**Hand-launched mapping drone: product brief**

**Who needs it and why**
- Survey and patrol teams of two, working on foot, far from roads and runways.
- They need an electric fixed-wing aircraft that one person throws, that flies a mapping route by itself and that lands on open ground.
- We expect to build 30 a year. Teams repair their aircraft in the field.

**Flight**
- Endurance 2 h, on 190 W average electrical power in cruise.
- Take-off mass 7 kg.
- Useful load 3 kg, battery and sensor together.
- Stall no faster than 13 m/s, so that a throw into light wind is enough.
- Makes headway in a 10 m/s wind.
- Withstands gusts and pull-ups of 4 g.
- Live video and data at 10 km.

**Pictures**
- Daylight and thermal, in every direction, from the horizon to straight down.
- The cameras survive every normal landing.

**Size**
- Span up to 3.0 m, length up to 2.2 m.
- Carried in two packs; no piece longer than 1.2 m.
- Two people make it ready in 20 minutes with simple hand tools.

**Landing and environment**
- Lands on grass or hard, bare soil, sinking at up to 1.5 m/s, with nothing broken.
- Parts that wear on landing can be changed in the field.
- Works from −10 to +40 °C, in dry weather.

**Must fit**
- The teams' chargers: six-cell lithium packs, 22.2 V.
- Their autopilot: 40 × 44 × 14 mm, M3 holes on a 30.5 mm square, supplied with 5 V.

The designer's answer:

**What the throw and the two hours ask**

I start with energy. Two hours at 190 W is 380 Wh, and with 14% of the pack kept in reserve 442 Wh. At 22.2 V that is a 20 Ah pack of 444 Wh: 2.1 kg, 64 × 180 × 85 mm. It is the heaviest piece, so the pod is drawn round it.

My mass estimate is 7.8 kg, not the 7 kg asked for, and I size for 7.8. A centre wing of 914 × 328 mm and two outer panels of 891 mm, tapering to 207 mm, give 0.776 m². With a lift coefficient of 1.3 the stall is √(2 × 76.5 / (1.225 × 0.776 × 1.3)) = 11.1 m/s. I plan to cruise at 16 m/s. With a glide ratio of 12 and 60% drive efficiency, that takes 76.5 / 12 × 16 / 0.6 = 170 W, plus some 20 W for electronics.

A wing in two halves would make pieces of 1.35 m, too long for the packs. In three pieces, the longest is an outer panel with its joiner, about 1.02 m.

A pusher propeller would clear the nose, but it would pass close to the thrower's arm. I put the propeller in front, some 0.65 m ahead of the hand, and carry the tail on one boom. The tail is far back, so the battery goes well forward, centred 340 mm behind the nose datum, with the wing's leading edge at 545.

**A propeller longer than the legs it hasn't got**

The aircraft lands on its belly; wheels would add mass and catch in grass. The shaft then stands 165 mm above the ground. A propeller that always clears must be under 330 mm, with only 68% of the disc area of the 400 mm one I want for climb. Folding blades would also clear, but they add hinges. I keep a fixed 400 mm propeller and park it level: an absolute encoder behind the motor tells the controller where the blades are, and two pins in the driver clock the propeller whenever it is refitted. Parked within 5°, the lower tip drops 200 × sin 5° = 17 mm and stays 148 mm up.

The direct-drive motor gives 1.0 N·m continuously and 1.2 at peak. At full throttle standing still, I estimate that the propeller takes 1.14 N·m and pulls 45 N. That is above the continuous rating, so it is for the launch only. At 350 rpm/V, 1.14 N·m means 42 A; the controller is an 80 A unit.

**A camera that must look under the keel and not land on it**

To see the horizon all round, the camera must hang at keel height; a fixed one would take the landing. So a 76 mm ball sits half sunk in a belly recess and a bought slide lowers it 54 mm in flight. The moving turret weighs about 0.38 kg, or 3.7 N; the slide gives 12 N and its screw holds without power. Pan is endless through a slip ring, and tilt runs from 10° up, on past straight down, to 10° up on the opposite side. Swinging the ball, about 1.2 × 10⁻⁴ kg·m², up to 120°/s in 0.1 s needs 0.0025 N·m against the tilt motor's 0.03. Pan needs about twice that, against 0.05.

Ahead of and behind the recess the belly is two foam cushions, some 30 to 40 mm thick along most of the keel, hung on hook and loop so that they peel off. Stopping from 1.5 m/s in 8 mm means 1.5² / (2 × 0.008) = 141 m/s², 14 g on average and about twice that at the peak.

**Structure and how it is made**

Moulded laminate would be lighter, but thirty sets a year by hand lay-up, from a mould for each skin, is slow work. The wing has 0.4 mm ASA sheet, laser-cut, bent hot and bonded over routed foam cores. A 1 mm foam liner closes the cores' channels behind the lower skin. The pod is two thermoformed ASA shells of 1.2 mm, split on the centre plane so that each half leaves its form. Laser-cut plywood frames, deck and longerons stiffen their openings. Shapes with many seats, such as the wing saddle, nose cone, tail saddle, elevator halves and rudder, are nylon powder prints in PA12, which need no tooling.

At 4 g the centre wing bends with about 65 N·m. The bought carbon spar, 20 mm outside and 18.2 inside, has a section modulus of 247 mm³: 263 MPa if it worked alone. At the panel joint, 26 N·m on the bent 18 × 2 mm aluminium joiner (363 mm³) gives 72 MPa. A strap with two screws stops each panel sliding off. Four nylon M6 bolts hold the wing; they carry 70 N·m in roll and should break beyond it, before wing or pod does; the pod's strength in roll has still to be worked out.

The boom is 30 × 1 mm aluminium tube. Carbon would save some 100 g, but aluminium takes cross-drilled holes without splitting. If the stern touches first, 0.7 kg of tail 0.9 m behind the socket, with the boom's own weight, gives about 7.2 N·m per g: 130 N·m at 18 g. On 639 mm³ that is 203 MPa, under the alloy's yield of 240. The 18 g is an estimate to be tested; it is less than the cushions' short peak because the long boom springs. The front lock screw crosses sideways, where this bending stresses the tube least. But the antenna's 6.5 mm hole, 0.4 m behind the socket, is in the tube's underside: 66 N·m there means 103 MPa, and about three times that at the hole's edge, over the yield. The tube needs a sleeve there, which isn't in the model yet. Four M4 screws take the moment from the boom mount into a printed frame bonded to both shells.

Each control surface has the same thin servo, 0.36 N·m lasting, with arm and horn equal at 18 mm so that the surface gets the servo's full torque. The aileron is the worst: 0.3 × 300 Pa × 0.033 m² × 0.055 m = 0.16 N·m at 22 m/s.

The elevator needs end room. Cooled from 20 to −10 °C, a tailplane half 312 mm long shrinks by up to 312 × 0.0001 × 30 = 0.9 mm, while the elevator is held by its carbon shaft. Its root bushes have 0.3 mm of play and locate it; its tips have 2 mm. The rudder, 297 mm long on a carbon shaft, has only 2 × 0.3 mm. Left free, the fin would shrink by 0.9 mm, but its carbon spar, glued into tail saddle and fin cap 49 mm ahead of the hinge, should hold most of that back; a cold test must show it.

**Leads, assembly and service**

Keyed twelve-way plugs mate at the wing seat, both panels and both ends of the boom. The boom's sockets float in foam, and two guide pins per end line them up first. The turret's supply has its own fuse and the sensor leads have current limiters, so a short there leaves radio and autopilot alive. Controller and radio are screwed into the left wall with their fins in the airstream; a slotted guard keeps the thrower's hand off the radio's. The autopilot hangs on soft dampers under the deck and comes out through the belly.

In the shop, frames, deck and boom mount go into one shell, and the other closes over them. Wall units, saddle, nose and motor follow, and then the belly fairing with its turret. In the field the order is boom, tail, centre wing, panels, propeller, battery, hatch and, last, the arming plug. That is fourteen screws and one nut.

**Check against the brief**

- Take-off mass 7 kg: missed, estimated at 7.8 kg. Sheet skins and the aluminium boom are part of the price. No cheap change saves 0.8 kg: can you accept 7.8 kg, or 8.25 kg with the full useful load?
- Useful load 3 kg: missed. Battery and turret come to about 2.55 kg. The remaining 0.45 kg would take the aircraft to about 8.25 kg; to be tested. It needs a mount, whose place has to be worked out for balance.
- Endurance and 190 W: 444 / 190 = 2.3 h to an empty pack. There is no margin on power; to be tested, in the cold too. With the full 3 kg, 16 m/s would take 180 + 20 = 200 W, so it must then cruise at 15 m/s, for 189 W.
- Stall: 11.1 m/s by calculation, 11.4 with the full 3 kg; met if the wing reaches the assumed lift. Whether one person can throw 7.8 kg fast enough isn't shown; throws with a dummy must settle it before release.
- Wind: 16 − 10 = 6 m/s of headway at the planned cruise, 5 with the full 3 kg; to be tested.
- 4 g: stresses as above; to be proved by a load test at 8.25 kg.
- Video and data at 10 km: to be tested.
- Span 2.70 m, length 1.97 m, longest piece 1.02 m: met. Stowing everything in two packs: to be tested.
- Ready in 20 minutes: to be tested.
- Pictures: met, though dead ahead the cameras see the horizon through the turning propeller. The thermal lens sits higher in the ball, and from there loses about 9° under the horizon dead ahead and some 3° astern, by estimate. So the ball tilts on past straight down to 10° above the opposite horizon: after half a turn of pan the thermal lens looks out 11 mm under the ball's centre, where the daylight one otherwise does, with its picture turned upright. Close to the horizon ahead and astern the two cameras so take turns. The leads lie untwisted when the ball looks straight down, and twist 100° each way; whether they stand that is to be tested.
- Landing at 1.5 m/s: not shown. The 8 mm of crush is assumed, so the foam's grade must be chosen for it and tested, and the boom's antenna hole needs its sleeve. The worst case is hard ground when both cushions touch together: crush (8), damper travel (4) and sag (1) then use 13 mm of the ball's room. A slide with 50 mm of stroke would leave it about 11. This one has 54 and lifts the ball 4 mm higher, so it has about 15; drop tests at 8.25 kg must show whether the 2 mm left are enough. At the peak of 28 g the raised turret also pulls on the slide with 3.7 × 28 = 104 N, above the slide's 40 N peak drive force, and does so 65 mm ahead of the carriage, where the turret hangs: 104 × 0.065 = 6.8 N·m. The slide is therefore specified with a rated hold of 120 N and guides for 8 N·m; whether it holds in a landing is to be tested.
- Field repair: met for cushions, wing bolts and propeller. The wing tip that the aircraft comes to rest on has a glued plate, which must be made exchangeable.
- −10 to +40 °C: elevator play met, with about 0.8 mm left at a tip when the root play is taken up; the rudder's play and the rest to be tested.
- Chargers and autopilot: met, with six cells at 22.2 V, and 5 V and a 30.5 mm square of M3 holes for the 40 × 44 × 14 mm case.
- Thirty a year: not shown. Forms for sheet are the main tooling, but the hours for one aircraft have to be worked out.

One more weak spot: if parking fails, a blade that stops within 34° of upright hits the ground. That is 38% of random stops. This stays open: either the propeller must fold after all, or you accept a broken blade in that case. Which do you want?

The model that follows still lacks the load's mount, the boom's sleeve and exchangeable wing tip plates. I won't release it for building without them.

design.py (build123d, millimetres) builds the pieces and their assembly, and ends with product, the parts list, where each made piece names the folder of its shop programs. Its other words: bodies: what moves as one, the first standing still; joins: how the copies of a body hold; joints: a tree, each at 0 in the pose drawn; stops: copies that meet at the end of a range; loops: pins that close a linkage; cables: drawn only; order: each copy with the way it comes from, and how far; show: about six seconds of the product at work; yearly: how many are made in a year; spec: the ratings, loads, sizes and flows of such a product; drives: what moves each axis; tools: tool points with their payload; balances: it walks, flies, swims or balances. Part 1 of 4:

FILE: design.py
"""Hand-launched fixed-wing mapping drone. x runs along the left wing, y aft from just ahead of the propeller's stud, z up from just over the keel."""

import functools
import math

from build123d import *


GLUE = 0.1  # bond line
BOND, SLIDE = 0.3, 0.4  # on the diameter of a cut or printed hole: for a bonded tube, and for one that is pulled out
SEAM, END_GAP = 0.2, 0.6  # gap along a hatch or fairing, and at its ends
PLY = 3  # frames, trays and ribs
SKIN, TAIL_SKIN = 0.4, 0.3
CHANNEL, CHANNEL_PITCH, TAIL_CHANNEL, TAIL_PITCH, CORE_ROOF, POCKET_R = 20, 22.5, 8, 9.5, 1.5, 5
LINER, LINER_FROM, LINER_END, CORE_END = 1, 4, 5, 9  # foam sheet that closes the wing's channels and backs the lower skin: from this tenth of the nose's curve; it and the core end short of the trailing edge
NOSE_TAPE, NOSE_TAPE_TO = 0.2, {1: 2, -1: 4}  # laps the skins' seam at the leading edge, to these tenths of the upper and lower curve
POD_WALL, POD_JOINT = 1.2, 0.15
PRINT_WALL = 1.5

# Wing. Its own frame has the origin on the leading edge and the chord along y.
WING_Y, WING_Z, INCIDENCE = 545, 213, 2.5
ROOT_CHORD, TIP_CHORD, TIP_SWEEP = 328, 207, 36
CENTRE, KINK, PANEL, DIHEDRAL = 457, 461.5, 891, 6  # half the centre wing, bend of the spar line, outer panel
EDGE = 1.4  # trailing edge
FLANK = {1: 0.21, -1: 0.035}  # slope of the straight upper and lower flanks
FOIL = {1: [(0, 0), (0.001, 0.02), (0.05, 0.125), (0.5, 0.105), (0.75, 0.0525)], -1: [(0, 0), (0.001, -0.021), (0.06, -0.0329), (0.2, -0.028)]}  # near Clark Y, as Bezier poles
SPAR_Y, SPAR_Z, SPAR_D, SPAR_BORE = 88, 7, 20, 18.2
OUTER_SPAR = 750
JOINT_RIB, SPIGOT, TIP_PLATE = 6, 6, 1
JOINER_D, JOINER_WALL, JOINER_LEG, JOINER_BEND = 18, 2, 125, 85
STRAP_Y, STRAP_Z, STRAP_W, STRAP_T, STRAP_X = SPAR_Y + CHANNEL_PITCH, -1, 12, 4, (344, 484)
STRAP_TIP, STRAP_BEVEL, FUNNEL = 1.2, 15, 1.5  # lead-ins of the strap and its block
LOCK_X, LOCK_SEAT = (353, 390), -4.5
LOCK_BLOCK = (STRAP_X[0] - 4, STRAP_W / 2 + 3.3)  # its inner end, and its half width at the funnel
PIN_Y, PIN_Z, PIN_D = SPAR_Y + 6 * CHANNEL_PITCH, 8, 5  # incidence pin
DUCT_Y, DUCT_Z = SPAR_Y + 2 * CHANNEL_PITCH, 11  # leads and plugs
BLOCK_X, BLOCK_Y, BLOCK_WALL = 28, (30, 215), 2
BOLT_PAIRS, BOLT_SEAT, BOLT_NUT, BOLT_INSERT, DOWEL_Y, DOWEL_D = ((14, 48), (12, 200)), 15, -12, 12, (110, 178), 6  # four nylon bolts hold 70 N m in roll
PROBE_X, PROBE_OUT, PROBE_D, PROBE_NECK = -441, 105, 3.5, 6
PROBE_IN, HOLDER_X, HOLDER_Y, PROBE_LOCK_Y, HOSE_X = 34, 8, 24, 16, -321
STUB_X, STUB_OUT, STUB_D, STUB_L = -408, 7, 4, 20  # the air thermometer
DRAIN, DRAIN_D = (293, STRAP_Y), 6  # under the right panel
SENSOR_X, SENSOR_Y, SENSOR_SIZE = -269, 111.5, (22, 18, 10)
SENSOR_BOX, SENSOR_FLOOR, LID, LID_SCREW = (58, 22), 1.6, (54, 19, 1.2), 23
AILERON_X, AILERON_SPAN, AILERON_CHORD, AILERON_BEVEL, AILERON_BEND, AILERON_GAP, AILERON_SKIN = 125, 600, 55, 28, 1.25, 1.5, 0.5
TAPE_W, TAPE_T, HINGE_GAP, AILERON_SPAR_Y = 24, 0.1, 1, 1.2  # the tape is free for HINGE_GAP each side of the hinge: 0.9% strain at 20 degrees
AILERON_SERVO_X = 60  # along the hinge
PLUG_L, PLUG_W, PLUG_H = 22, 9, 10  # keyed connector at each field joint

# Servo bay, the same four times. Its frame: x along the output, y toward the hinge, z inward.
SERVO_L, SERVO_T, SERVO_MID, SERVO_LUG = 30, 10, -7, 18
SERVO_SINK = 5.2  # output's axis under the skin
BAY, BAY_OPEN, BAY_SCREW, COVER, BAY_DEPTH = 54, 48, 19.5, 0.5, 12
CLEVIS_L, EYE = 18, 1.7
ARM_X, ARM, LINK = -19, 18, 77  # arm and horn are equal, so that the surface turns as the servo does

# Pod: station, half width, keel, chine, top, how far the section leans aft, and how sharp its chine is.
POD_ROWS = [(208, 18, 66, 100, 108, 0, 0), (208, 31, 38, 88, 137, 0, 0.8), (230, 45, 14, 60, 176, 0, 1), (270, 55, 0, 35, 187, 0, 1), (335, 57, -2, 30, 187, 0, 1), (400, 57, -2, 30, 187, 0, 1),
            (465, 56, -2, 30, 188, 0, 1), (510, 55, 1, 30, 190, 0, 1), (545, 53, 4, 44, 192, 0, 1), (590, 51, 6, 44, 194, 0.03, 1), (660, 49, 10, 44, 196, 0.1, 1), (740, 47, 13, 44, 196, 0.35, 1),
            (798, 46, 15, 44, 196, 0.54, 1), (818, 46, 15, 44, 196, 0.56, 1), (827, 45, 16, 44, 195, 0.56, 1), (828, 37, 24, 48, 187, 0.56, 1)]
POD_LEAN_Z, POD_DRAFT = 51, 0.05
NOSE_Y, NOSE_Z, NOSE_LEAN = 236, 142, 44  # the crease between pod and cone
NOSE_COLLAR, NOSE_MOUTH, NOSE_SPIGOT = 14, 10, 8
HATCH_Y, HATCH_Z, HATCH_SCREW_X, HATCH_SCREW_Y, HATCH_SEAT = (284, 508), 131, 38.5, (296, 400), 152
BELLY_Z, BELLY_SCREWS = {"front": 31, "stern": 45}, ((447, 55), (710, 62))  # the shells end just over the chine, ahead of the scoop and behind it
SCOOP_Y, SCOOP_SLOPES, SCOOP_R = (484, 585), (40, 38), 50  # the camera ball's recess: its roof, the slopes ahead and behind in degrees, and their blends
BELLY_Y, BELLY_LIPS, FLOOR = (441, 730), (463, 600), 2  # the fairing is the scoop's roof between its lips, and a floor over the cushions beyond them
BELLY_RIB, BELLY_RIB_Z, BELLY_RIB_STEP = (24, 26), (41, 60), (466, 485)  # the ribs' faces; they are low under the battery's way out, and rise between these stations
HATCH_LIP, HATCH_HOLE, HATCH_PEG_Y, SILL_Y = 3, 3.8, 490, (259, 556)
BELLY_GRIP, BELLY_HOLE = 1.7, 3.8  # on landing the rim bears on the longerons before the screws do
FLOOR_SCREW, FLOOR_SEAT, HEAD_ROOM = (42, 606), 9, (8, 2)  # beside the retract's posts two screws hang the turret's weight on the longerons; their seats, and the room for their heads in the stern cushion
TEE_BARREL, TEE_H, TEE_FLANGE = 4, 6, (10, 1)  # their tee nuts M3, driven in with epoxy; flange: diameter and thickness
TRAY_Z, LONGERON_Z = (z + FLOOR + SEAM for z in BELLY_Z.values())
LONGERON_T, LONGERON_X, LONGERON_Y = 6, (35, 30), (729, 812)  # inner edges fore and aft, and the floor that ties them
SEAM_STRAP, CHIN_STRAP_Z = (1.2, 12), 90  # thickness and half width
PEG_D, SADDLE_PEGS, MOUNT_PEGS = 4, ((18, 591), (18, 743)), ((0, 779), (0, 860))  # in the deck
DECK_Y, DECK_Z, DECK_SPLIT, DECK_END, DECK_WINDOW = 526, 150, 770, 866, 29
# A frame under the deck takes the tail's whip on landing, up to 130 N m, from the boom mount's four screws into both shells
MOUNT_SCREW_X, MOUNT_SCREW_Y, MOUNT_INSERT, MOUNT_BOSS = 24, (777, 845), 8, (10, 13)
BOOM_FRAME_END, BOOM_FRAME_DEPTH, BOOM_FRAME_OPEN, BOOM_FRAME_WEB = 854, 30, 17, 2.5
PYLON = ((162, [(0, 529), (24, 529), (38, 590), (30, 700), (22, 775)]), (209, [(0, 549), (20, 549), (34, 595), (28, 700), (17, 775)]))  # height, Bezier poles in plan
CUT_R = 6.5  # corners of the openings
FRAME_Y, FRONT_FRAME_Z, FRAME_ARCH_Z = (247, 431, 646, 742), 115, 70  # front faces, top of the first, and the third's arch over the fairing's ribs and leads
FRONT_LEADS, BAY_LEADS, LEAD_SLOT = (39, 74), (43, 84), (6.5, 22)  # slots for the leads beside the battery
TRAY_Y, TAB = (224, BELLY_Y[0] - END_GAP), 20
BATTERY, BATTERY_Y, BATTERY_STRAPS, WEBBING = (64, 180, 85), 340.5, (297, 415), 20  # between the first two frames
STRAP_TAIL, STRAP_RING = 70, (12, 26, 2.5)  # a strap is pulled through its ring, and folded back over the pack and this far down its right side
STOP, LOOP = 5, 24  # the second frame's ledge behind the battery, and the finger room under its lifting loop
BAY_HALF = BATTERY[0] / 2 + 2
LEAD_NOTCH = (30, 10)  # in the hatch's rear wall, for the battery's plug and leads
VENT, VENT_Y, VENT_Z = (44, 6), 712, (160, 171)  # on the left, under the wing: way out for the air that enters through the motor
STAND = -min(row[2] for row in POD_ROWS)  # the keel lies this far under z = 0
LAND = 1  # upright edge round a cushion's seat, where the ball mill runs out
PAD, PAD_SIZE, PAD_Y = 2.5, {"front": (100, 88), "stern": (38, 62)}, {"front": (356,), "stern": (690, 775)}  # the cushions hang on hook and loop, and are renewed
CUSHION_Z = {"front": TRAY_Z - PAD, "stern": LONGERON_Z - PAD}
# Speed controller, radio and arming socket are screwed into the left wall from outside, with their fins in the airstream: station, height, and the case inside
WALL_UNITS = {"controller": (345, 75, (64, 34, 13)), "radio": (695.5, 97, (60, 36, 16)), "arming": (474, 108, (24, 12, 15))}
LEAD_ROOM = {"controller": 16, "radio": 0, "arming": 0}  # in the window at each end of a case; radio and arming socket have their terminals on the back
EAR, RIM, FLANGE, WALL_LAP, WALL_DEPTH, FIN_H, FIN_PITCH = 9, 3, 2, 6, 6.5, 7, 4
GUARD_GAP, GUARD_FOOT, GUARD_RAMP, GUARD_RIBS, GUARD_SLOTS = 1.5, 2, 12, (6, 14), (7, 3, 7.5)  # keeps the thrower's hand off the radio's fins; slots: count, width, pitch
ARMING_PINS = ((-5.5, 0), (5.5, 0))
BOARD, BOARD_CORNER, BOARD_Y, BOARD_HOLES, STANDOFF = (58, 114, 1.6), 3, 587, (48, 104), 8
BOARD_PORTS = {"battery": (0, -33), "motor plus": (-20, -43), "motor minus": (20, -36), "autopilot": (0, 51), "wing": (-13.5, 41.5), "tail": (13.5, 41.5), "throttle": (22.5, 32.5), "radio": (11, 32.5), "gimbal": (-14.5, 32.5)}
AVIONICS_Y, DAMPERS, DAMPER_H, AUTOPILOT, STACK = 692, (40, 58), 10, (40, 44, 14), 30.5

# Power train. Its frame: z forward from the motor's base.
THRUST_Z, MOTOR_Y, MOTOR_D, MOTOR_L, MOTOR_BASE, MOTOR_CROSS, MOTOR_SHAFT = 163, 112, 48, 62, 12, 25, 6
MOUNT_FACE, MOUNT_SKIRT, MOUNT_SPIGOT, MOUNT_D, MOUNT_BORE, MOUNT_CLEAR, MOUNT_VENT, MOUNT_BREAK = 6, 10, 12, 39.9, 33, 9, 6, 0.5
CONE_D, CONE_SCREW_R = 44, 24.5
DRIVER_D, DRIVER_FLANGE, DRIVER_BOSS, DRIVER_SEAT, DRIVER_HOLES, DRIVER_L, DRIVER_RELIEF, STUD = 34, 4, 19, 12, 26, 48, (20, 23), 8
PROP_D, PROP_PITCH, PROP_HUB, PROP_ANGLE, WASHER_D, WASHER_T, WASHER_BORE, WASHER_CHAMFER = 400, 230, 12, 137, 22, 3, 8.2, 1.5
BLADE = [(8, 16, 9), (25, 18, 7), (55, 28, 5), (95, 35, 4), (135, 32, 3.2), (170, 23, 2.4), (192, 14, 1.7), (PROP_D / 2, 6, 1.2)]  # radius, chord, thickness
# An upright blade reaches under the keel, so the speed controller parks the blades level for landing, by an absolute encoder on the shaft's rear end
PARK_ANGLE = 180  # level; taught to the controller once, after the driver is screwed on
ENCODER_D, ENCODER_L, ENCODER_HOLES, ENCODER_GAP = 17, 16, 13, 1  # its case, the pitch of its screws, and the air behind its hub
ENCODER_SEAT, ENCODER_SEAT_D = 4.5, ENCODER_D + 0.2  # the recess that centres it in the mount: its floor behind the motor, and its bore
REAR_SHAFT, ENCODER_HUB = 10, (8, 13, 9)  # the hub that carries the magnet: diameter, length, depth of its socket
DRIVE_PIN_D, DRIVE_PIN_L, DRIVE_PINS, DRIVE_PIN_SEAT, DRIVE_PIN_HOLE = 2, 16, 14, 1.99, 2.3  # two pins clock the propeller each time it is fitted; their pitch, and their holes in driver and propeller

# Camera turret. Its frame has the origin where pan and tilt cross, and z along the pan axis. For launch and landing the ball lies half sunk in its well, as drawn;
# in flight a slide lowers it until it looks out under the keel.
TURRET_Y, TURRET_Z, BALL_R, BALL_X, BALL_SPLIT, PAN, TILT = 528, 56, 38, 26, -16, 25, 10
WELL_R = BALL_R + 2.5  # the hole in the scoop's roof
RETRACT_Y, RETRACT_STROKE = 601, 54  # the slide's back, which stands on the fairing's floor
RETRACT_CASE, RETRACT_CARRIAGE, RETRACT_END = (28, 16), (22, 10, 20), 3  # width and depth; width, depth and length; the end walls
RETRACT_FLANGE, RETRACT_SCREWS, RETRACT_MOTOR = (48, 2.5), (19.5, (22, 66)), (12, 42)  # width and thickness; x and heights; diameter and height
RETRACT_ARM, RETRACT_ARM_HOLES = (12, 10, 33, 71), (21, 29)  # width, thickness, reach from the slide's back, and its top when raised
UPRIGHT_T, UPRIGHT_Z, GUSSET, LEAD_EYE = 8, 118, 32, (29.5, 93, 5)  # the posts that carry the slide; the eye for a turret lead: x, z, diameter
YOKE_X, YOKE_UNDER, YOKE_TOP, PAN_TOP, CHEEK_D = 27, 39.5, 44, 60, 51
PAN_D, PAN_HOLES, TILT_D, TILT_L, TILT_HOLES = 35, 26, 26, 12, 16
TILT_RANGE, STOP_R, STOP_SEAT, STOP_PAST = (-10, 190), 17.5, 31.5, 4  # degrees down, and on to the opposite horizon; a screw in a groove stops the ball just beyond
BEARING_SEAT, BEARING_X = 9.02, -28  # for a bonded bearing 684
HUB_X, HUB_D, HUB_THREAD = -26.5, 10, 8.5  # for a shoulder screw 4 x 6, M3
COVER_SPIGOT, COVER_PAD, COVER_POCKET = 62, 48, 45
CRADLE_D, TURRET_DAMPERS, PAN_LEAD = 41, (43, 43), (13.5, 8.5)
# The cradle floats on its dampers between stops, which keep the ball within 4 of its place: its hat in the base's hole, ribs under the base, and bayonet lugs over it; when raised, the well stops the ball
CRADLE_GAP, RIB_GAP, LUG_GAP, LUG, BAYONET = 1.3, 0.9, 1.5, (25.5, 12, 3), 45  # lug: reach, width, thickness
BASE_SKIRT, BASE_RIM, BASE_OPEN, BRACKET_W, BRACKET_ROOT = 11, 4.5, 55, 20, (32, 20)  # the rim reaches in to the lugs' way, and the bracket flares into it
STUB_FLAT, LEAD_WAY = 2, (5.4, 2.6)  # on the slip ring's shaft; in the yoke, for twelve cores of 0.6
GRIP = 2.5  # under each M2 head
LENS_Z, CAMERA, CAMERA_HOLE, WINDOW_D, WINDOW_Y = 11, (20, 28, 20), 6, 16, -29
BALL_SCREWS = ((0, 27.5), (0, -27.5), (27.5, 0))
GIMBAL_BOARD_Y, GIMBAL_BOARD_Z, GIMBAL_BOARD_SIZE, GIMBAL_BOARD_HOLES = 690, 55, (40, 56, 14), (-22, 22)
IMU, IMU_Y, IMU_HOLE = (6, 16, 16), 18, 5

# Boom and tail. The frames of tailplane and fin have x along the hinge and y = 0 on it.
BOOM_Z, BOOM_D, BOOM_WALL, BOOM_Y = 177, 30, 1, (782, 1727)
SOCKET_D, SOCKET_END, BOOM_LOCK_Y, TAIL_LOCK_Y = 35, 910, 845, 1660
SPACER = (10, 12)
GUIDES = (((-3.5, 10), (3.5, 10)), ((3.5, -10), (3.5, 10)))  # two pins key each end of the boom, before its plug mates and only at that end
GUIDE_D, GUIDE_IN, GUIDE_OUT, GUIDE_HOLE, GUIDE_MOUTH = 3, 8, 12, 3.5, 5
COLLAR, LEDGE = (27, 14, 5), 1.9  # the boom's sockets float in foam
LOCK_HEAD, LOCK_NUT = 19, 22  # a lock screw's seat and its insert, from the boom's axis
WHIP_Y, WHIP_L, WHIP_HOLE = 1310, 95, 6.5
TAIL_Z, ELEVATOR_Y, RUDDER_Y = 208, 1795, 1905
TAIL_T, HINGE_R, TAIL_WALL, TAIL_FLAT, TAIL_NOSE, TAIL_CORNER, TAIL_EDGE, TAIL_SHELL = 9, 5.5, -6.8, -53, 31, 1.6, 0.6, 0.8
# root and tip of the skins; there the leading and the trailing edge; spar and servo
TAILPLANE = dict(x=(17, 312), lead=(-167, -137), trail=(61, 44), spar=-118, servo=54)
FIN = dict(x=(222, 485), lead=(-164, -96), trail=(52, 64), spar=-49, servo=275)
TAIL_VENTS, TAIL_VENT_D = ((44, -88.5), (44, -22)), 6  # under the left half, into the core's channels
TAIL_TIP = [(312, -137, 1), (326, -135.6, 1), (338, -133, 0.95), (347, -126, 0.75), (352, -110, 0.3)]  # span, leading edge, share of the thickness
FIN_CAP = [(485, -96, 1), (492, -86, 1), (499, -68, 0.97), (504, -46, 0.9)]
RUDDER_Z, TAIL_SPAR_D, TAIL_SPAR, FIN_SPAR = (200.5, 497), 10, 660, (200, 494)
SHAFT_D, BUSH = 6, (8, 6, 12, 1)  # bush: outside, length, flange and its thickness
END_PLAY = 0.3  # set with a shim when the elevator halves or the fin cap are bonded
TIP_PLAY = 2  # at the elevator's tips: in frost the tailplane shrinks, and the carbon shaft doesn't
SLEEVE = [(1627, 17, 160, 194), (1815, 17, 160, 194)]  # station, half width, bottom, top
TAIL_BODY = [(1815, 17, 160, 194), (1845, 15.5, 162, 195), (1880, 12, 168, 197), (1920, 7.5, 179, 198.5), (1958, 1.5, 193, 199)]
CONE_Y = 1880
RECEIVER, RECEIVER_Y, RECEIVER_HOLES = (24, 50, 19), 1887, (-16, 0)
FIN_LEAD = -39  # the way up for the receiver's lead

WING = Pos(0, WING_Y, WING_Z) * Rot(-INCIDENCE, 0, 0)
OUTER = Pos(KINK, 0, SPAR_Z) * Rot(0, -DIHEDRAL, 0) * Pos(0, 0, -SPAR_Z)  # in the wing's frame
MOTOR = Pos(0, MOTOR_Y, THRUST_Z) * Rot(90, 0, 0)
NOSE = Plane(Pos(0, NOSE_Y, NOSE_Z) * Rot(90 - NOSE_LEAN, 0, 0))
TURRET = Pos(0, TURRET_Y, TURRET_Z)
RETRACT = Pos(0, RETRACT_Y, BELLY_Z["stern"] + FLOOR)
YOKE = TURRET * Rot(0, 0, PAN)
BALL = YOKE * Rot(TILT, 0, 0)
LEFT_TAIL = Pos(0, ELEVATOR_Y, TAIL_Z)
RIGHT_TAIL = LEFT_TAIL * Rot(0, 180, 0)
UPRIGHT = Pos(0, RUDDER_Y, 0) * Rot(0, -90, 0)
GROUND = Pos(0, 0, STAND)  # stands the aircraft on the floor
BASE = (Align.CENTER, Align.CENTER, Align.MIN)
SIDES = (1, -1)
BOLTS = [(s * x, y) for x, y in BOLT_PAIRS for s in SIDES]
MOUNT_SCREWS = [(s * MOUNT_SCREW_X, y) for y in MOUNT_SCREW_Y for s in SIDES]
FLOOR_SCREWS = [(s * FLOOR_SCREW[0], FLOOR_SCREW[1]) for s in SIDES]


def slab(x0, x1, y0, y1, z0, z1):
    return Solid.make_box(x1 - x0, y1 - y0, z1 - z0, Plane((x0, y0, z0)))


def bar(d, start, end):
    way = Vector(end) - Vector(start)
    return Solid.make_cylinder(d / 2, way.length, Plane(start, z_dir=way))


def along_x(d, x0, x1, y=0, z=0):
    return bar(d, (x0, y, z), (x1, y, z))


def cut(*shapes):
    for shape in shapes:
        add(shape, mode=Mode.SUBTRACT)


def keep(shape):
    add(shape, mode=Mode.INTERSECT)


def facing(at, way, across=None):
    """A place whose z axis points along way."""
    return Plane(at, x_dir=across, z_dir=way).location


def sided(place, side):
    """The same place on the left (1) or right (-1) of the aircraft."""
    p = Plane(place)
    return Plane((side * p.origin.X, p.origin.Y, p.origin.Z), (p.x_dir.X, side * p.x_dir.Y, side * p.x_dir.Z), (side * p.z_dir.X, p.z_dir.Y, p.z_dir.Z)).location


def bezier(poles, t):
    n = len(poles) - 1
    return [sum(math.comb(n, i) * (1 - t) ** (n - i) * t**i * p[k] for i, p in enumerate(poles)) for k in range(len(poles[0]))]


def faired(rows, s):
    """The row at s on the cubic B-spline that these rows control."""
    k = min(int(s), len(rows) - 2)
    u = s - k
    rows = [[2 * a - b for a, b in zip(*rows[:2])], *rows, [2 * b - a for a, b in zip(*rows[-2:])]]
    weights = ((1 - u) ** 3, 3 * u**3 - 6 * u**2 + 4, -3 * u**3 + 3 * u**2 + 3 * u + 1, u**3)
    return [sum(f * v for f, v in zip(weights, column)) / 6 for column in zip(*rows[k:k + 4])]


def fair(points, tangents=None):
    return Edge.make_spline(points, tangents, parameters=list(range(len(points))))


def closed(*edges):
    """The edges in a ring, with straight lines across the gaps between them."""
    ring = []
    for edge, after in zip(edges, [*edges[1:], edges[0]]):
        ring.append(edge)
        if (edge @ 1 - after @ 0).length > 1e-5:
            ring.append(Edge.make_line(edge @ 1, after @ 0))
    return Wire(ring)


def rounded(width, height, radius, at=(0, 0)):
    """A flat outline with round corners."""
    face = Face.make_rect(width, height, Plane((*at, 0)))
    return face.fillet_2d(radius, face.vertices())


def disc(d, at=(0, 0)):
    return Face(Wire.make_circle(d / 2, Plane((*at, 0))))


def through(outline, plane=Plane.XY, reach=200):
    return Solid.extrude(plane.offset(-reach) * outline, plane.z_dir * 2 * reach)


# ---------------------------------------------------------------- wing


def planform(x):
    """Leading edge and chord of an outer panel at x."""
    return TIP_SWEEP * x / PANEL, ROOT_CHORD + (TIP_CHORD - ROOT_CHORD) * x / PANEL


def under(y, x=0):
    """Height of the wing's flat underside."""
    return -FLANK[-1] * (sum(planform(x)) - y) - EDGE / 2


def flank_points(x, side, inset, lined=0):
    """The tenths of the upper (1) or lower (-1) curve of the wing's section at x, inset from the outside, and its ways there. Behind the nose it rises by lined more."""
    lead, chord = planform(x)
    poles = [(lead + u * chord, v * chord + side * EDGE / 2 if k > 1 else v * (chord + ROOT_CHORD) / 2) for k, (u, v) in enumerate(FOIL[side])]  # the nose keeps its radius
    ways = [(Vector(bezier(poles, k / 10 + 1e-4)) - Vector(bezier(poles, k / 10 - 1e-4))).normalized() for k in range(11)]
    depth = lambda k: inset + lined * math.sin(math.pi / 2 * min((k - 1) / (LINER_FROM - 1), 1)) ** 2
    return [Vector(lead + inset, 0)] + [Vector(bezier(poles, k / 10)) + Vector(ways[k].Y, -ways[k].X) * side * depth(k) for k in range(1, 11)], ways


def flank(x, side, inset=0, end=None, lined=0):
    """The upper or lower line of the section: its curve and its straight."""
    points, ways = flank_points(x, side, inset, lined)
    tail = points[-1] + ways[-1] * (((end or sum(planform(x))) - points[-1].X) / ways[-1].X)
    return [fair(points, [ways[0], ways[-1]]), Edge.make_line(points[-1], tail)]


def band(there, back):
    """The outline between two lines that run the same way."""
    return closed(*there, *(edge.reversed(reconstruct=True) for edge in back[::-1]))


def foil(x=0, inset=0, end=None):
    return band(*(flank(x, side, inset, end) for side in SIDES))


def centre_body(x0, x1, inset=0, end=None):
    return Solid.extrude(Plane.YZ.offset(x0) * Face(foil(0, inset, end)), (x1 - x0, 0, 0))


TRAILING = Vector(PANEL, sum(planform(PANEL)) - ROOT_CHORD, 0).normalized()
HINGE_Y = sum(planform(AILERON_X)) - AILERON_CHORD / TRAILING.X
HINGE = Plane((AILERON_X, HINGE_Y, under(HINGE_Y, AILERON_X)), TRAILING, TRAILING.cross(Vector(0, 1, FLANK[-1]))).location  # on the panel's underside
AILERON_BAY = HINGE * Pos(AILERON_SERVO_X, -math.sqrt(LINK**2 - (SKIN + SERVO_SINK + TAPE_T / 2) ** 2), SKIN + SERVO_SINK)


AILERON_NOTCH = Plane((AILERON_X, HINGE_Y, 0), TRAILING, (0, 0, 1)) * rounded(AILERON_SPAN + 2 * AILERON_GAP, 100, 1, (AILERON_SPAN / 2, 50 - HINGE_GAP))
OUTER_SKIN = (GLUE, PANEL - GLUE)
NOSE_HOLES = ((PROBE_X, PROBE_NECK + 0.5), (STUB_X, STUB_D + 0.5))


def centre_openings(side):
    if side > 0:
        return [*(disc(11.6, at) for at in BOLTS), rounded(LID[0] + SLIDE, LID[1] + SLIDE, 2, (SENSOR_X, SENSOR_Y))]
    return [*(disc(7, at) for at in BOLTS), *(disc(7, (0, y)) for y in DOWEL_Y), rounded(PLUG_W + 3, PLUG_L + 3, 2, (0, DUCT_Y)), *(disc(8.5, (s * x, STRAP_Y)) for s in SIDES for x in LOCK_X), disc(3.4, (SENSOR_X, SENSOR_Y))]


def outer_openings(side, hand):
    return [AILERON_NOTCH] + [bay_opening(AILERON_BAY)] * (side < 0) + [disc(DRAIN_D, DRAIN)] * (side < 0 and hand < 0)


def bay_opening(bay, size=BAY_OPEN):
    middle, across = (bay * Pos(0, SERVO_MID, -SERVO_SINK)).position, Plane(bay).x_dir
    return Plane((middle.X, middle.Y, 0), (across.X, across.Y, 0), (0, 0, 1)) * rounded(size, size, 3)


def make_centre_skin(side):
    with BuildPart() as skin:
        with BuildSketch(Plane.YZ.offset(-CENTRE)):
            add(Face(band(flank(0, side), flank(0, side, SKIN))))
        extrude(amount=2 * CENTRE, dir=(1, 0, 0))
        cut(*(through(outline) for outline in centre_openings(side)), *(bar(d, (x, -1, 0), (x, 8, 0)) for x, d in NOSE_HOLES))
    return skin.part


def make_outer_skin(side, hand):
    with BuildPart() as skin:
        add(Solid.make_loft([Plane.YZ.offset(x) * band(flank(x, side), flank(x, side, SKIN)) for x in OUTER_SKIN], ruled=True))
        cut(*(through(outline) for outline in outer_openings(side, hand)))
        if hand < 0:
            mirror(about=Plane.YZ, mode=Mode.REPLACE)
    return skin.part


CENTRE_CORE, OUTER_CORE = (JOINT_RIB + GLUE - CENTRE, CENTRE - JOINT_RIB - GLUE), (SPIGOT + 0.3, PANEL - PLY - 2 * GLUE)
LINER_INSETS = (SKIN + GLUE, SKIN + GLUE + LINER)


def liner_line(x, inset):
    curve, straight = flank(x, -1, inset, sum(planform(x)) - LINER_END)
    return [curve.trim(flank_points(x, -1, inset)[0][LINER_FROM], 1), straight]


def centre_liner_openings():
    """Round what is bonded to the skin itself: wing block, sensor box, probe holder and lock blocks."""
    holder = 2 * (STUB_X + 6 + CENTRE), 2 * (HOLDER_Y + 1)
    locks = [rounded(2 * (CENTRE - LOCK_BLOCK[0] + SLIDE), 2 * LOCK_BLOCK[1] + SLIDE, 1, (s * CENTRE, STRAP_Y)) for s in SIDES]
    return [rounded(2 * BLOCK_X + 1, BLOCK_Y[1] - BLOCK_Y[0] + 1, 1, (0, sum(BLOCK_Y) / 2)), rounded(SENSOR_BOX[0] + 1, SENSOR_BOX[1] + 1, 2, (SENSOR_X, SENSOR_Y)), rounded(*holder, 1, (-CENTRE, 0)), *locks]


def outer_liner_openings(hand):
    spar = Plane((AILERON_X, HINGE_Y, 0), TRAILING, (0, 0, 1)) * rounded(AILERON_SPAN + 2 * AILERON_GAP, 100, 1, (AILERON_SPAN / 2, 50 - AILERON_SPAR_Y - PLY - SLIDE))
    return [spar, bay_opening(AILERON_BAY, BAY + 1)] + [disc(DRAIN_D, DRAIN)] * (hand < 0)


def make_centre_liner():
    with BuildPart() as liner:
        with BuildSketch(Plane.YZ.offset(CENTRE_CORE[0])):
            add(Face(band(*(liner_line(0, inset) for inset in LINER_INSETS))))
        extrude(amount=2 * CENTRE_CORE[1], dir=(1, 0, 0))
        cut(*map(through, centre_liner_openings()))
    return liner.part


def make_outer_liner(hand):
    with BuildPart() as liner:
        add(Solid.make_loft([Plane.YZ.offset(x) * band(*(liner_line(x, inset) for inset in LINER_INSETS)) for x in OUTER_CORE], ruled=True))
        cut(*map(through, outer_liner_openings(hand)))
        if hand < 0:
            mirror(about=Plane.YZ, mode=Mode.REPLACE)
    return liner.part


def nose_tape_section(x):
    def line(inset):
        upper, lower = (flank(x, side, inset)[0].trim(0, flank_points(x, side, inset)[0][NOSE_TAPE_TO[side]]) for side in SIDES)
        return [upper.reversed(reconstruct=True), lower]

    return band(line(-GLUE), line(-GLUE - NOSE_TAPE))


def make_centre_nose_tape():
    with BuildPart() as tape:
        with BuildSketch(Plane.YZ.offset(-CENTRE)):
            add(Face(nose_tape_section(0)))
        extrude(amount=2 * CENTRE, dir=(1, 0, 0))
        cut(*(bar(d, (x, -1, 0), (x, 8, 0)) for x, d in ((PROBE_X, 10.5), NOSE_HOLES[1])))  # it slips over the probe's cone
    return tape.part


def make_outer_nose_tape(hand):
    with BuildPart() as tape:
        add(Solid.make_loft([Plane.YZ.offset(x) * nose_tape_section(x) for x in OUTER_SKIN], ruled=True))
        if hand < 0:
            mirror(about=Plane.YZ, mode=Mode.REPLACE)
    return tape.part


def lightening(x, y0, y1, web=4.5):
    """A window in a rib between y0 and y1."""
    inner = foil(x, web, sum(planform(x)) - 45)
    (a, d), (b, c) = (inner.intersect(Axis((y, 0, 0), (0, 1, 0))).vertices().sort_by(Axis.Y) for y in (y0, y1))
    crown = inner.intersect(Axis(((y0 + y1) / 2, 0, 0), (0, 1, 0))).vertices().sort_by(Axis.Y)[-1]
    window = Face(Wire.make_polygon([a, b, c, crown, d]))
    return window.fillet_2d(2, window.vertices())


def make_joint_rib():
    with BuildPart() as rib:
        with BuildSketch():
            add(Face(foil(0, SKIN + GLUE, ROOT_CHORD - 14)))
            cut(disc(SPAR_D + BOND, (SPAR_Y, SPAR_Z)), disc(PIN_D + 0.2, (PIN_Y, PIN_Z)), lightening(0, 26, 69, 6), lightening(0, 152, 210, 6))
            cut(disc(4.5, (PROBE_LOCK_Y, 0)))  # for the key of the probe's set screw
            with Locations((STRAP_Y, STRAP_Z + STRAP_T / 2)):
                Rectangle(STRAP_W + 1, STRAP_T + 2, mode=Mode.SUBTRACT)
            with Locations((DUCT_Y, DUCT_Z)):
                Rectangle(PLUG_L + 2 * GLUE, PLUG_W + 2 * GLUE, mode=Mode.SUBTRACT)
        extrude(amount=JOINT_RIB)
    return rib.part


def make_tip_rib():
    lead, chord = planform(PANEL)
    with BuildPart() as rib:
        with BuildSketch():
            add(Face(foil(PANEL, SKIN + GLUE, lead + chord - 16)))
            cut(lightening(PANEL, lead + 22, 71), lightening(PANEL, 105, lead + chord - 80))
        extrude(amount=PLY)
    return rib.part


def make_tip_plate():
    with BuildPart() as plate:
        extrude(Face(foil(PANEL)), amount=TIP_PLATE, dir=(0, 0, 1))
    return plate.part


def make_root_rib(hand):
    """The wedge that sets the dihedral, in the wing's frame."""
    face, reach = CENTRE + SEAM, STRAP_X[1]
    with BuildPart() as rib:
        add(OUTER * centre_body(-12, 0))
        add(OUTER * Solid.extrude(Plane.YZ * Face(foil(SPIGOT, SKIN + GLUE, ROOT_CHORD - 16)), (SPIGOT, 0, 0)))
        keep(slab(face, 600, -9, 400, -50, 50))
        add(slab(face, reach + 1.5, STRAP_Y - 8.5, STRAP_Y + 8.5, STRAP_Z - 2.2, STRAP_Z + STRAP_T + 2.2))
        add(bar(11, (face, PIN_Y, PIN_Z), (face + 22, PIN_Y, PIN_Z)))
        cut(bar(JOINER_D + 1.8, (CENTRE, SPAR_Y, SPAR_Z + 0.3), (reach, SPAR_Y, SPAR_Z + 0.3)), bar(PIN_D + BOND, (CENTRE, PIN_Y, PIN_Z), (face + 20, PIN_Y, PIN_Z)))
        cut(slab(CENTRE, reach, STRAP_Y - STRAP_W / 2 - GLUE, STRAP_Y + STRAP_W / 2 + GLUE, STRAP_Z - GLUE, STRAP_Z + STRAP_T + GLUE))
        cut(through(rounded(PLUG_L + 2 * GLUE, PLUG_W + 2 * GLUE, 0.5, (DUCT_Y, DUCT_Z)), Plane.YZ, 600))
        cut(through(lightening(0, 26, 69, 6), Plane.YZ, 600), through(lightening(0, 152, 210, 6), Plane.YZ, 600))
        if hand < 0:
            mirror(about=Plane.YZ, mode=Mode.REPLACE)
    return rib.part


def make_joiner():
    """Bent at its middle; its inboard leg lies along -x."""
    half, out = JOINER_BEND * math.tan(math.radians(DIHEDRAL / 2)), Vector(math.cos(math.radians(DIHEDRAL)), 0, math.sin(math.radians(DIHEDRAL)))
    with BuildPart() as joiner:
        with BuildLine() as path:
            Line((-half - JOINER_LEG, 0, 0), (-half, 0, 0))
            TangentArc((-half, 0, 0), out * half, tangent=(1, 0, 0))
            Line(out * half, out * (half + JOINER_LEG))
        with BuildSketch(Plane.YZ.offset(-half - JOINER_LEG)):
            Circle(JOINER_D / 2)
            Circle(JOINER_D / 2 - JOINER_WALL, mode=Mode.SUBTRACT)
        sweep(path=path.line)
    return joiner.part


def make_lock_strap():
    with BuildPart() as strap:
        with BuildSketch():
            with Locations((sum(STRAP_X) / 2, 0)):
                RectangleRounded(STRAP_X[1] - STRAP_X[0], STRAP_W, 4)
            with Locations(*[(x, 0) for x in LOCK_X]):
                Circle(2, mode=Mode.SUBTRACT)  # M4
            with Locations((STRAP_X[1] - 8, 0), (STRAP_X[1] - 18, 0)):
                Circle(2, mode=Mode.SUBTRACT)  # keys for the epoxy
        extrude(amount=STRAP_T)
        with BuildSketch(Plane.XZ):
            for s in SIDES:
                tip, run = STRAP_T / 2 + s * STRAP_TIP / 2, STRAP_T / math.tan(math.radians(STRAP_BEVEL))
                add(Face(Wire.make_polygon([(STRAP_X[0], tip), (STRAP_X[0] + run, tip + s * STRAP_T), (STRAP_X[0], tip + s * STRAP_T)][::s])))
        extrude(amount=STRAP_W, both=True, mode=Mode.SUBTRACT)
    return strap.part


def make_lock_block(hand):
    (x0, wide), x1, half, top = LOCK_BLOCK, CENTRE - JOINT_RIB, STRAP_W / 2 + 0.3, STRAP_Z + STRAP_T + 0.4
    mouth = lambda x, grow: Plane.YZ.offset(x) * Wire.make_rect(2 * (half + grow), top - STRAP_Z + 2 * grow, Plane((STRAP_Y, (top + STRAP_Z) / 2, 0)))
    with BuildPart() as block:
        add([slab(x0, x1, STRAP_Y - half - 1.7, STRAP_Y + half + 1.7, -20, top + 1.6), slab(x1 - 8, x1, STRAP_Y - wide, STRAP_Y + wide, -20, top + 3)])
        keep(centre_body(x0, x1, SKIN + GLUE, ROOT_CHORD - 18))
        cut(slab(STRAP_X[0] - 2, x1, STRAP_Y - half, STRAP_Y + half, STRAP_Z, top), Solid.make_loft([mouth(x1 - 6, 0), mouth(x1, FUNNEL)], ruled=True))
        cut(slab(LOCK_X[1] + 8, x1 - 9, STRAP_Y - half, STRAP_Y + half, -20, STRAP_Z - 1.5))
        for x in LOCK_X:
            cut(bar(4.5, (x, STRAP_Y, -20), (x, STRAP_Y, 20)), bar(8.2, (x, STRAP_Y, -20), (x, STRAP_Y, LOCK_SEAT)))
        if hand < 0:
            mirror(about=Plane.YZ, mode=Mode.REPLACE)
    return block.part


def make_wing_block():
    """Takes the spar's load to the four wing bolts. Its floor covers the whole width of the pylon, and a web crosses it at each pair of bolts."""
    (y0, y1), wall = BLOCK_Y, BLOCK_WALL
    with BuildPart() as block:
        add(slab(-BLOCK_X, BLOCK_X, y0, y1, -20, 40))
        above_floor = Pos(0, 0, wall) * centre_body(-50, 50, SKIN + GLUE, ROOT_CHORD - 18)
        cut(slab(wall - BLOCK_X, BLOCK_X - wall, y0 + wall, y1 - wall, -20, 40) & above_floor)
        add([slab(-wall / 2, wall / 2, y0, y1, -20, 40), *(slab(-BLOCK_X, BLOCK_X, y - 1.5, y + 1.5, -20, 40) for _, y in BOLT_PAIRS)])
        add([bar(15, (x, y, -20), (x, y, 40)) for x, y in BOLTS] + [bar(11, (0, y, -20), (0, y, 8)) for y in DOWEL_Y])
        add(bar(SPAR_D + 4, (-BLOCK_X, SPAR_Y, SPAR_Z), (BLOCK_X, SPAR_Y, SPAR_Z)))
        add(slab(-PLUG_W / 2 - 2, PLUG_W / 2 + 2, DUCT_Y - PLUG_L / 2 - 2, DUCT_Y + PLUG_L / 2 + 2, -20, 3))
        keep(centre_body(-50, 50, SKIN + GLUE, ROOT_CHORD - 18))
        cut(bar(SPAR_D + BOND, (-50, SPAR_Y, SPAR_Z), (50, SPAR_Y, SPAR_Z)), through(rounded(36, 19, 6, (DUCT_Y + 1, 13.5)), Plane.YZ))
        cut(through(rounded(PLUG_W + 2 * GLUE, PLUG_L + 2 * GLUE, 0.5, (0, DUCT_Y)), reach=10), along_x(10, -BLOCK_X - 1, 3 - BLOCK_X, SENSOR_Y + 2, 13.5))
        for x, y in BOLTS:
            cut(bar(6.6, (x, y, -20), (x, y, 40)), bar(11, (x, y, BOLT_SEAT), (x, y, 40)))
        cut(*(bar(DOWEL_D + SLIDE, (0, y, -20), (0, y, 6)) for y in DOWEL_Y))
    return block.part


def make_probe_holder():
    """Its origin is where the probe leaves the leading edge."""
    stub = STUB_X - PROBE_X
    with BuildPart() as holder:
        add(centre_body(-HOLDER_X, stub + 5, SKIN + GLUE, ROOT_CHORD - 18) & slab(-HOLDER_X, stub + 5, 0, HOLDER_Y, -30, 30))
        cut(slab(5, stub + 6, 10, HOLDER_Y + 1, -30, 30))
        add([bar(PROBE_NECK, (0, 6, 0), (0, -1, 0)), Solid.make_cone(5, PROBE_NECK / 2, 45, Plane((0, -0.4, 0), z_dir=(0, -1, 0)))])
        cut(bar(PROBE_D + BOND, (0, -50, 0), (0, 30, 0)), bar(STUB_D + BOND, (stub, -5, 0), (stub, 30, 0)))
        cut(along_x(3.4, -HOLDER_X, 0, PROBE_LOCK_Y), along_x(4, -HOLDER_X, 4 - HOLDER_X, PROBE_LOCK_Y))  # for the set screw and its insert
    return holder.part


SENSOR = Pos(SENSOR_X, SENSOR_Y, under(SENSOR_Y)) * Rot(math.degrees(math.atan(FLANK[-1])), 0, 0)  # in the wing's frame
LID_SEATS = [Pos(SENSOR_X + s * LID_SCREW, SENSOR_Y, 30.3) for s in SIDES]


def make_sensor_box():
    """Holds the airspeed sensor under a lid in the upper skin; hoses and lead come in at its ends."""
    (length, width), at, top = SENSOR_BOX, (SENSOR_X, SENSOR_Y), LID_SEATS[0].position.Z - LID[2]
    with BuildPart() as box:
        add(centre_body(-CENTRE, 0, SKIN + GLUE, ROOT_CHORD - 18) & through(rounded(length, width, 2, at)))
        cut(SENSOR * Pos(0, 0, SKIN + SENSOR_FLOOR) * Solid.extrude(rounded(SENSOR_SIZE[0] + 0.6, SENSOR_SIZE[1] + 0.6, 2), (0, 0, 9)))
        cut(Solid.extrude(Pos(0, 0, -4) * rounded(length + 9, SENSOR_SIZE[1] + 0.6, 2, at), (0, 0, top - 3)), Solid.extrude(rounded(2 * LID_SCREW - 6, SENSOR_SIZE[1] + 0.6, 2, at), (0, 0, 40)))
        cut(Solid.extrude(Pos(0, 0, top) * rounded(LID[0] + SLIDE, LID[1] + SLIDE, 2, at), (0, 0, 9)))
        cut(SENSOR * bar(3.4, (0, 0, -1), (0, 0, 5)), *(seat * bar(1.7, (0, 0, -12), (0, 0, 0)) for seat in LID_SEATS))
    return box.part


def make_sensor_lid():
    with BuildPart() as lid:
        with BuildSketch():
            RectangleRounded(LID[0], LID[1], 2)
            cut(*(disc(2.5, (s * LID_SCREW, 0)) for s in SIDES))
        extrude(amount=LID[2])
    return lid.part


AILERON_RISE = math.tan(math.atan(FLANK[1] / TRAILING.X) + math.atan(FLANK[-1] / TRAILING.X))

def aileron_corners(inset=0, end=AILERON_CHORD):
    """Round the aileron's section: trailing edge, foot and top of the bevel, trailing edge. The underside is flat from HINGE_GAP on."""
    lean = math.radians(AILERON_BEVEL)
    foot = HINGE_GAP - AILERON_BEND / math.tan(math.pi / 4 - lean / 2) + inset / math.cos(lean)
    roof = lambda y: EDGE + AILERON_RISE * (AILERON_CHORD - y) - inset * math.hypot(1, AILERON_RISE)
    high = roof(foot) / (1 + AILERON_RISE * math.tan(lean))
    return [(end, inset), (foot + inset * math.tan(lean), inset), (foot + high * math.tan(lean), high), (end, roof(end))]


def make_aileron():
    """One strip, folded to a box and bonded shut along its trailing edge."""
    with BuildPart() as aileron:
        with BuildSketch(Plane.YZ):
            with BuildLine():
                outside, inside = aileron_corners(), aileron_corners(AILERON_SKIN)
                FilletPolyline(*outside, radius=AILERON_BEND)
                FilletPolyline(*inside, radius=AILERON_BEND - AILERON_SKIN)
                Line(outside[0], inside[0])
                Line(outside[-1], inside[-1])
            make_face()
        extrude(amount=AILERON_SPAN / 2, both=True)
    return aileron.part


def make_aileron_rib():
    with BuildPart() as rib:
        with BuildSketch() as section:
            Polygon(*aileron_corners(AILERON_SKIN + GLUE, AILERON_CHORD - 10)[::-1], align=None)
            fillet(section.vertices().sort_by(Axis.X)[:2], AILERON_BEND - AILERON_SKIN)
        extrude(amount=PLY)
    return rib.part


def make_aileron_spar():
    """Closes the wing ahead of the aileron."""
    with BuildPart() as spar:
        with BuildSketch():
            Rectangle(AILERON_SPAN, round(EDGE + AILERON_RISE * (AILERON_CHORD + AILERON_SPAR_Y) - 2 * SKIN - GLUE, 1), align=(Align.CENTER, Align.MIN))
        extrude(amount=PLY)
    return spar.part


def make_hinge_tape():
    with BuildPart() as tape:
        with BuildSketch():
            RectangleRounded(AILERON_SPAN, TAPE_W, 2)
        extrude(amount=TAPE_T)
    return tape.part


def horn_blade(x, root):
    """A blade 2 thick from the two root points (y, z) to the eye, which lies ARM under the hinge."""
    with BuildPart(mode=Mode.PRIVATE) as blade:
        with BuildSketch(Plane.YZ.offset(x)):
            Polygon(root[0], (-1.8, -ARM + 1.8), (1.6, -ARM - 2.2), root[1], align=None)
            with Locations((0, -ARM)):
                Circle(2.8)
                Circle(EYE / 2, mode=Mode.SUBTRACT)
        extrude(amount=1, both=True)
    return blade.part


def make_aileron_horn():
    """Its origin is on the hinge line."""
    y0, y1, top = TAPE_W / 2 + 1, TAPE_W / 2 + 23, TAPE_T / 2
    with BuildPart() as horn:
        with BuildSketch(Plane.XY.offset(top)):
            with Locations((0, (y0 + y1) / 2)):
                RectangleRounded(18, y1 - y0, 3)
        extrude(amount=-1.5)
        add(horn_blade(0, ((y0 + 1, -1), (y1 - 4, -1))))
    return horn.part


# ---------------------------------------------------------------- servo bay

BAY_CORNERS = [(x, SERVO_MID + y) for x in (-BAY_SCREW, BAY_SCREW) for y in (-BAY_SCREW, BAY_SCREW)]
BAY_LUGS = [(0, SERVO_MID + y) for y in (-SERVO_LUG, SERVO_LUG)]


def make_servo_frame():
    inside, floor = BAY_OPEN - 4, SERVO_T / 2 + 0.2
    with BuildPart() as frame:
        with BuildSketch(Plane.XY.offset(-SERVO_SINK)):
            add(rounded(BAY, BAY, 5, (0, SERVO_MID)))
            cut(rounded(inside, inside, 2, (0, SERVO_MID)))
        extrude(amount=1.5)
        add([slab(-inside / 2, inside / 2, y - 0.6, y + 0.6, -SERVO_SINK, floor + 1.2) for y in (SERVO_MID - inside / 2 - 0.6, SERVO_MID + inside / 2 + 0.6)])
        add(slab(-7, 7, SERVO_MID - inside / 2, SERVO_MID + inside / 2, floor, floor + 1.2))
        add([bar(6, (x, y, -SERVO_SINK), (x, y, 2.5)) for x, y in BAY_CORNERS])
        add([slab(-3.5, 3.5, y - 2.8 - 1.2 * (y < 0), y + 2.8 + 1.2 * (y > 0), 1, floor) for _, y in BAY_LUGS])
        cut(*(bar(1.7, (x, y, -9), (x, y, 9)) for x, y in BAY_CORNERS + BAY_LUGS))
    return frame.part


def make_servo_cover():
    with BuildPart() as cover:
        with BuildSketch():
            add(rounded(BAY_OPEN - 0.8, BAY_OPEN - 0.8, 3, (0, SERVO_MID)))
            cut(rounded(14, 15, 1, (ARM_X - 5, 0)), *(disc(2.5, corner) for corner in BAY_CORNERS))  # the arm's slot is open, so the cover slides off beside the link
        extrude(amount=COVER)
    return cover.part


def make_servo_case():
    with BuildPart() as case:
        with Locations((0, SERVO_MID, 0)):
            Box(SERVO_L, SERVO_L, SERVO_T)
            fillet(case.edges().filter_by(Axis.X), 1)
            Box(7, 2 * SERVO_LUG + 6, 2)
        add(bar(8, (-SERVO_L / 2 - 1, 0, 0), (0, 0, 0)))
        cut(bar(5.1, (-20, 0, 0), (-11, 0, 0)), *(bar(2.4, (x, y, -9), (x, y, 9)) for x, y in BAY_LUGS))
    return case.part


def make_servo_arm():
    with BuildPart() as arm:
        add([bar(5, (ARM_X, 0, 0), (-11.1, 0, 0)), bar(7.5, (ARM_X - 1.5, 0, 0), (-SERVO_L / 2 - 1.2, 0, 0))])
        with BuildSketch(Plane.YZ.offset(ARM_X)):
            Polygon((-3, 0), (-2.3, -ARM), (2.3, -ARM), (3, 0), align=None)
            with Locations((0, -ARM)):
                Circle(2.3)
                Circle(0.83, mode=Mode.SUBTRACT)
        extrude(amount=1, both=True)
    return arm.part


def make_clevis():
    """Its pin lies along x, its thread along +y."""
    with BuildPart() as clevis:
        add([bar(4.4, (-2.5, 0, 0), (2.5, 0, 0)), slab(-2.5, 2.5, 0, 11, -1.8, 1.8), bar(4, (0, 10, 0), (0, CLEVIS_L, 0))])
        cut(slab(-1.1, 1.1, -3, 9, -3, 3), bar(1.6, (-3, 0, 0), (3, 0, 0)), bar(2, (0, 9.5, 0), (0, CLEVIS_L, 0)))
    return clevis.part


# ---------------------------------------------------------------- pod

LAST_ROW = len(POD_ROWS) - 1
AROUND = {"belly": 5, "side": 8}  # steps from keel to chine, and from chine to top


def pod_point(s, flank, t):
    """A point of the pod's outside: s counts the rows, t runs up its belly or its side."""
    y, w, keel, chine, top, lean, sharp = faired(POD_ROWS, s)
    poles = {"belly": [(0, keel), (0.38 * w, keel + 0.02 * w), ((1 - 0.26 * sharp) * w, chine - 0.52 * (chine - keel)), (w, chine)],
             "side": [(w, chine), (w, chine + 0.16 * (top - chine)), (0.97 * w, chine + 0.62 * (top - chine)), (0.6 * w, top - 0.035 * w), (0, top)]}
    x, z = bezier(poles[flank], t)
    return Vector(x, y + lean * (z - POD_LEAN_Z) + POD_DRAFT * x * (1 - 2 * s / LAST_ROW), z)


def pod_normal(s, flank, t):
    if s in (0, LAST_ROW):  # the flat ends
        keel = pod_point(s, "belly", 0)
        return (pod_point(s, "side", 0) - keel).cross(pod_point(s, "side", 1) - keel).normalized() * (-1 if s else 1)
    return (pod_point(s + 0.01, flank, t) - pod_point(s - 0.01, flank, t)).cross(pod_point(s, flank, t + 0.01) - pod_point(s, flank, t - 0.01)).normalized()


def pod_section(s, inset):
    """Belly and side, which meet in a mitre at the chine."""
    belly, side = ([pod_point(s, flank, k / steps) - pod_normal(s, flank, k / steps) * inset for k in range(steps + 1)] for flank, steps in AROUND.items())
    below, above = pod_normal(s, "belly", 1), pod_normal(s, "side", 0)
    belly[-1] = side[0] = pod_point(s, "side", 0) - (below + above) * (inset / (1 + below.dot(above)))
    belly[0], side[-1] = (Vector(0, p.Y + (p.X * above.X / above.Y if s in (0, LAST_ROW) else 0), p.Z) for p in (belly[0], side[-1]))
    return closed(fair(belly), fair(side))


@functools.cache
def pod_half(inset=0):
    """The left half of the pod, solid; its sections stand closer round chin and stern."""
    body = Solid.make_loft([pod_section(k / 6, inset) for k in range(6 * LAST_ROW + 1) if k % 2 == 0 or not 6 < k < 6 * (LAST_ROW - 1)])
    middle, *outside = body.faces().sort_by(lambda face: face.bounding_box().max.X)
    return Solid(Shell([*outside, Face(middle.outer_wire())]))  # flat on the centre plane


POD_FIT = POD_WALL + GLUE


def pod_reach(start, way, inset=POD_FIT):
    """How far the pod's wall is from a point on the centre plane."""
    start, way = Vector(start) + Vector(0.01, 0, 0), Vector(way).normalized()
    return min(d for p, _ in pod_half(inset).find_intersection_points(Axis(start, way)) if (d := (p - start).dot(way)) > 1)


def pod_outline(plane, inset, depths, count=28):
    """Points of the pod's half section in a plane whose origin is inside it, from keel to top: the least over these depths."""
    ways = [Vector(0.62 * math.sin(math.pi * k / count), -math.cos(math.pi * k / count)).normalized() for k in range(count + 1)]
    return [w * min(pod_reach(plane.offset(d).origin, plane.x_dir * w.X + plane.y_dir * w.Y, inset) for d in depths) for w in ways]


def both_sides(points):
    """The flat outline whose right half runs through these points."""
    points = [Vector(0 if abs(p.X) < 1e-6 else p.X, p.Y) for p in points]
    return Face(closed(Edge.make_spline(points), Edge.make_spline([Vector(-p.X, p.Y) for p in points[::-1]])))


def frame_plane(y):
    """x across, y up; a frame's thickness runs forward from it."""
    return Plane((0, y + PLY, 0), (1, 0, 0), (0, -1, 0))


def pod_inside(plane):
    """The outline of the pod's inside in a plane whose x axis runs across it."""
    half = plane.to_local_coords((pod_half(POD_FIT) & plane * Face.make_rect(2000, 2000)).faces()[0])
    wall = half.edges().filter_by(lambda edge: edge.center().X > 1)
    return Face(Wire([*wall, *(edge.mirror(Plane.YZ) for edge in wall)]))


def frame_outline(y):
    """That of the frame's smaller face."""
    return min((pod_inside(frame_plane(y).offset(d)) for d in (0, PLY)), key=lambda face: face.area)


def floor_outline(y0, y1, z0, z1):
    stations = [y0 + (y1 - y0) * k / 12 for k in range(13)]
    return both_sides([Vector(min(pod_reach((0, y, z), (1, 0, 0)) for z in (z0, z1)), y) for y in stations])


def opening(name, grow=0, ends=None):
    """The side view (y, z) of an opening in the pod."""
    (y0, y1), (z0, z1) = {"hatch": (HATCH_Y, (HATCH_Z, 260)), "deck": ((DECK_Y, 960), (DECK_Z, 260))}[name]
    return rounded(y1 - y0 + 2 * (ends or grow), z1 - z0 + 2 * grow, CUT_R + grow, ((y0 + y1) / 2, (z0 + z1) / 2))


def scoop(grow=0):
    """The side view of the camera ball's recess."""
    (y0, y1), roof, drop = SCOOP_Y, BELLY_Z["stern"], 60
    ahead, behind = (drop / math.tan(math.radians(slope)) for slope in SCOOP_SLOPES)
    with BuildSketch(mode=Mode.PRIVATE) as recess:
        Polygon((y0 - ahead, roof - drop), (y1 + behind, roof - drop), (y1, roof), (y0, roof), align=None)
        fillet(recess.vertices().group_by(Axis.Y)[-1], SCOOP_R)
        if grow:
            offset(amount=grow)
    return recess.face()


def belly_side(grow=0):
    """The side view of all that lies under the shells' edge."""
    with BuildSketch(mode=Mode.PRIVATE) as belly:
        add(scoop(grow))
        for (y0, y1), z in zip(((POD_ROWS[0][0] - 30, TURRET_Y + 1), (TURRET_Y, POD_ROWS[-1][0] + 30)), BELLY_Z.values()):
            Polygon((y0, -30), (y1, -30), (y1, z + grow), (y0, z + grow), align=None)
    return belly.face()


def wall_window(name):
    """Length and height of a unit's case with the room for its leads."""
    length, height, _ = WALL_UNITS[name][2]
    return length + 2 * LEAD_ROOM[name], height


def flange_outline(name, grow=0, at=(0, 0)):
    length, height = wall_window(name)
    return rounded(length + 2 * (EAR + grow), height + 2 * (RIM + grow), RIM + grow, at)


def shell_openings(hand):
    """The openings that reach a shell's rim, and the windows in the left one."""
    nose = Pos(NOSE_Y, NOSE_Z) * Rot(0, 0, 90 - NOSE_LEAN) * rounded(150, 80, CUT_R, (0, 40 - SEAM))
    windows = [flange_outline(name, END_GAP, (y, z)) for name, (y, z, _) in WALL_UNITS.items()]
    return [belly_side(), opening("deck", SEAM), opening("hatch", SEAM, END_GAP), nose], windows * (hand > 0)


def make_pod_shell(hand):
    (rim, *outside), (mouth, *inside) = (pod_half(inset).faces().sort_by(lambda f: f.bounding_box().max.X) for inset in (0, POD_WALL))
    with BuildPart() as shell:
        add(Solid(Shell([*outside, *inside, Face(rim.outer_wire(), [mouth.outer_wire()])])))
        for outlines in (*shell_openings(hand), [disc(BELLY_HOLE, screw) for screw in BELLY_SCREWS]):
            cut(*(through(outline, Plane.YZ) for outline in outlines))
        keep(slab(POD_JOINT / 2, 99, 0, 999, -9, 300))
        if hand < 0:
            mirror(about=Plane.YZ, mode=Mode.REPLACE)
    return shell.part


def nose_mouth(inset, z0, z1):
    """The passage from pod to cone."""
    return Solid.extrude(NOSE.offset(z0) * both_sides([p - p.normalized() * (NOSE_MOUTH + inset) for p in nose_outline()]), NOSE.z_dir * (z1 - z0))


@functools.cache
def nose_outline():
    return pod_outline(NOSE, 0, (0,), 16)


def make_nose_ring():
    """A collar inside the shells, with a flange and a socket for the cone."""
    behind = lambda front, back: NOSE * slab(-99, 99, -150, 150, -back, -front)
    with BuildPart() as ring:
        add(pod_half(POD_FIT) & behind(0, NOSE_COLLAR))
        cut(pod_half(POD_FIT + PRINT_WALL) & behind(2, NOSE_COLLAR + 1), slab(-99, 99, HATCH_Y[0] - END_GAP - GLUE, 400, 0, 300))
        mirror(about=Plane.YZ)
        add(nose_mouth(-PRINT_WALL, -NOSE_SPIGOT, -1))
        cut(nose_mouth(0, -NOSE_SPIGOT - 1, 1))
    return ring.part


def make_seam_strap(name):
    """Laps the shells' seam from inside, up the chin or the stern."""
    thick, half = SEAM_STRAP
    reach = {"front": (0, FRAME_Y[0], TRAY_Z + PLY + GLUE, CHIN_STRAP_Z), "stern": (LONGERON_Y[1] + END_GAP, 999, LONGERON_Z, DECK_Z - 6)}[name]
    with BuildPart() as strap:
        add(pod_half(POD_FIT) & slab(-1, half, *reach))
        cut(pod_half(POD_FIT + thick))
        mirror(about=Plane.YZ)
    return strap.part


def make_cushion(name):
    """The belly ahead of the scoop, or behind it."""
    y0, y1 = {"front": (0, BELLY_LIPS[0] - SEAM), "stern": (BELLY_LIPS[1] + SEAM, 999)}[name]
    with BuildPart() as cushion:
        add(pod_half(0) & slab(-1, 99, y0, y1, -9, CUSHION_Z[name] - LAND))
        extrude(cushion.faces().sort_by(Axis.Z)[-1], amount=LAND)
        cut(through(scoop(), Plane.YZ))
        if name == "stern":
            with Locations((*FLOOR_SCREW, CUSHION_Z[name])):
                Hole(HEAD_ROOM[0] / 2, HEAD_ROOM[1])
        mirror(about=Plane.YZ)
    return cushion.part
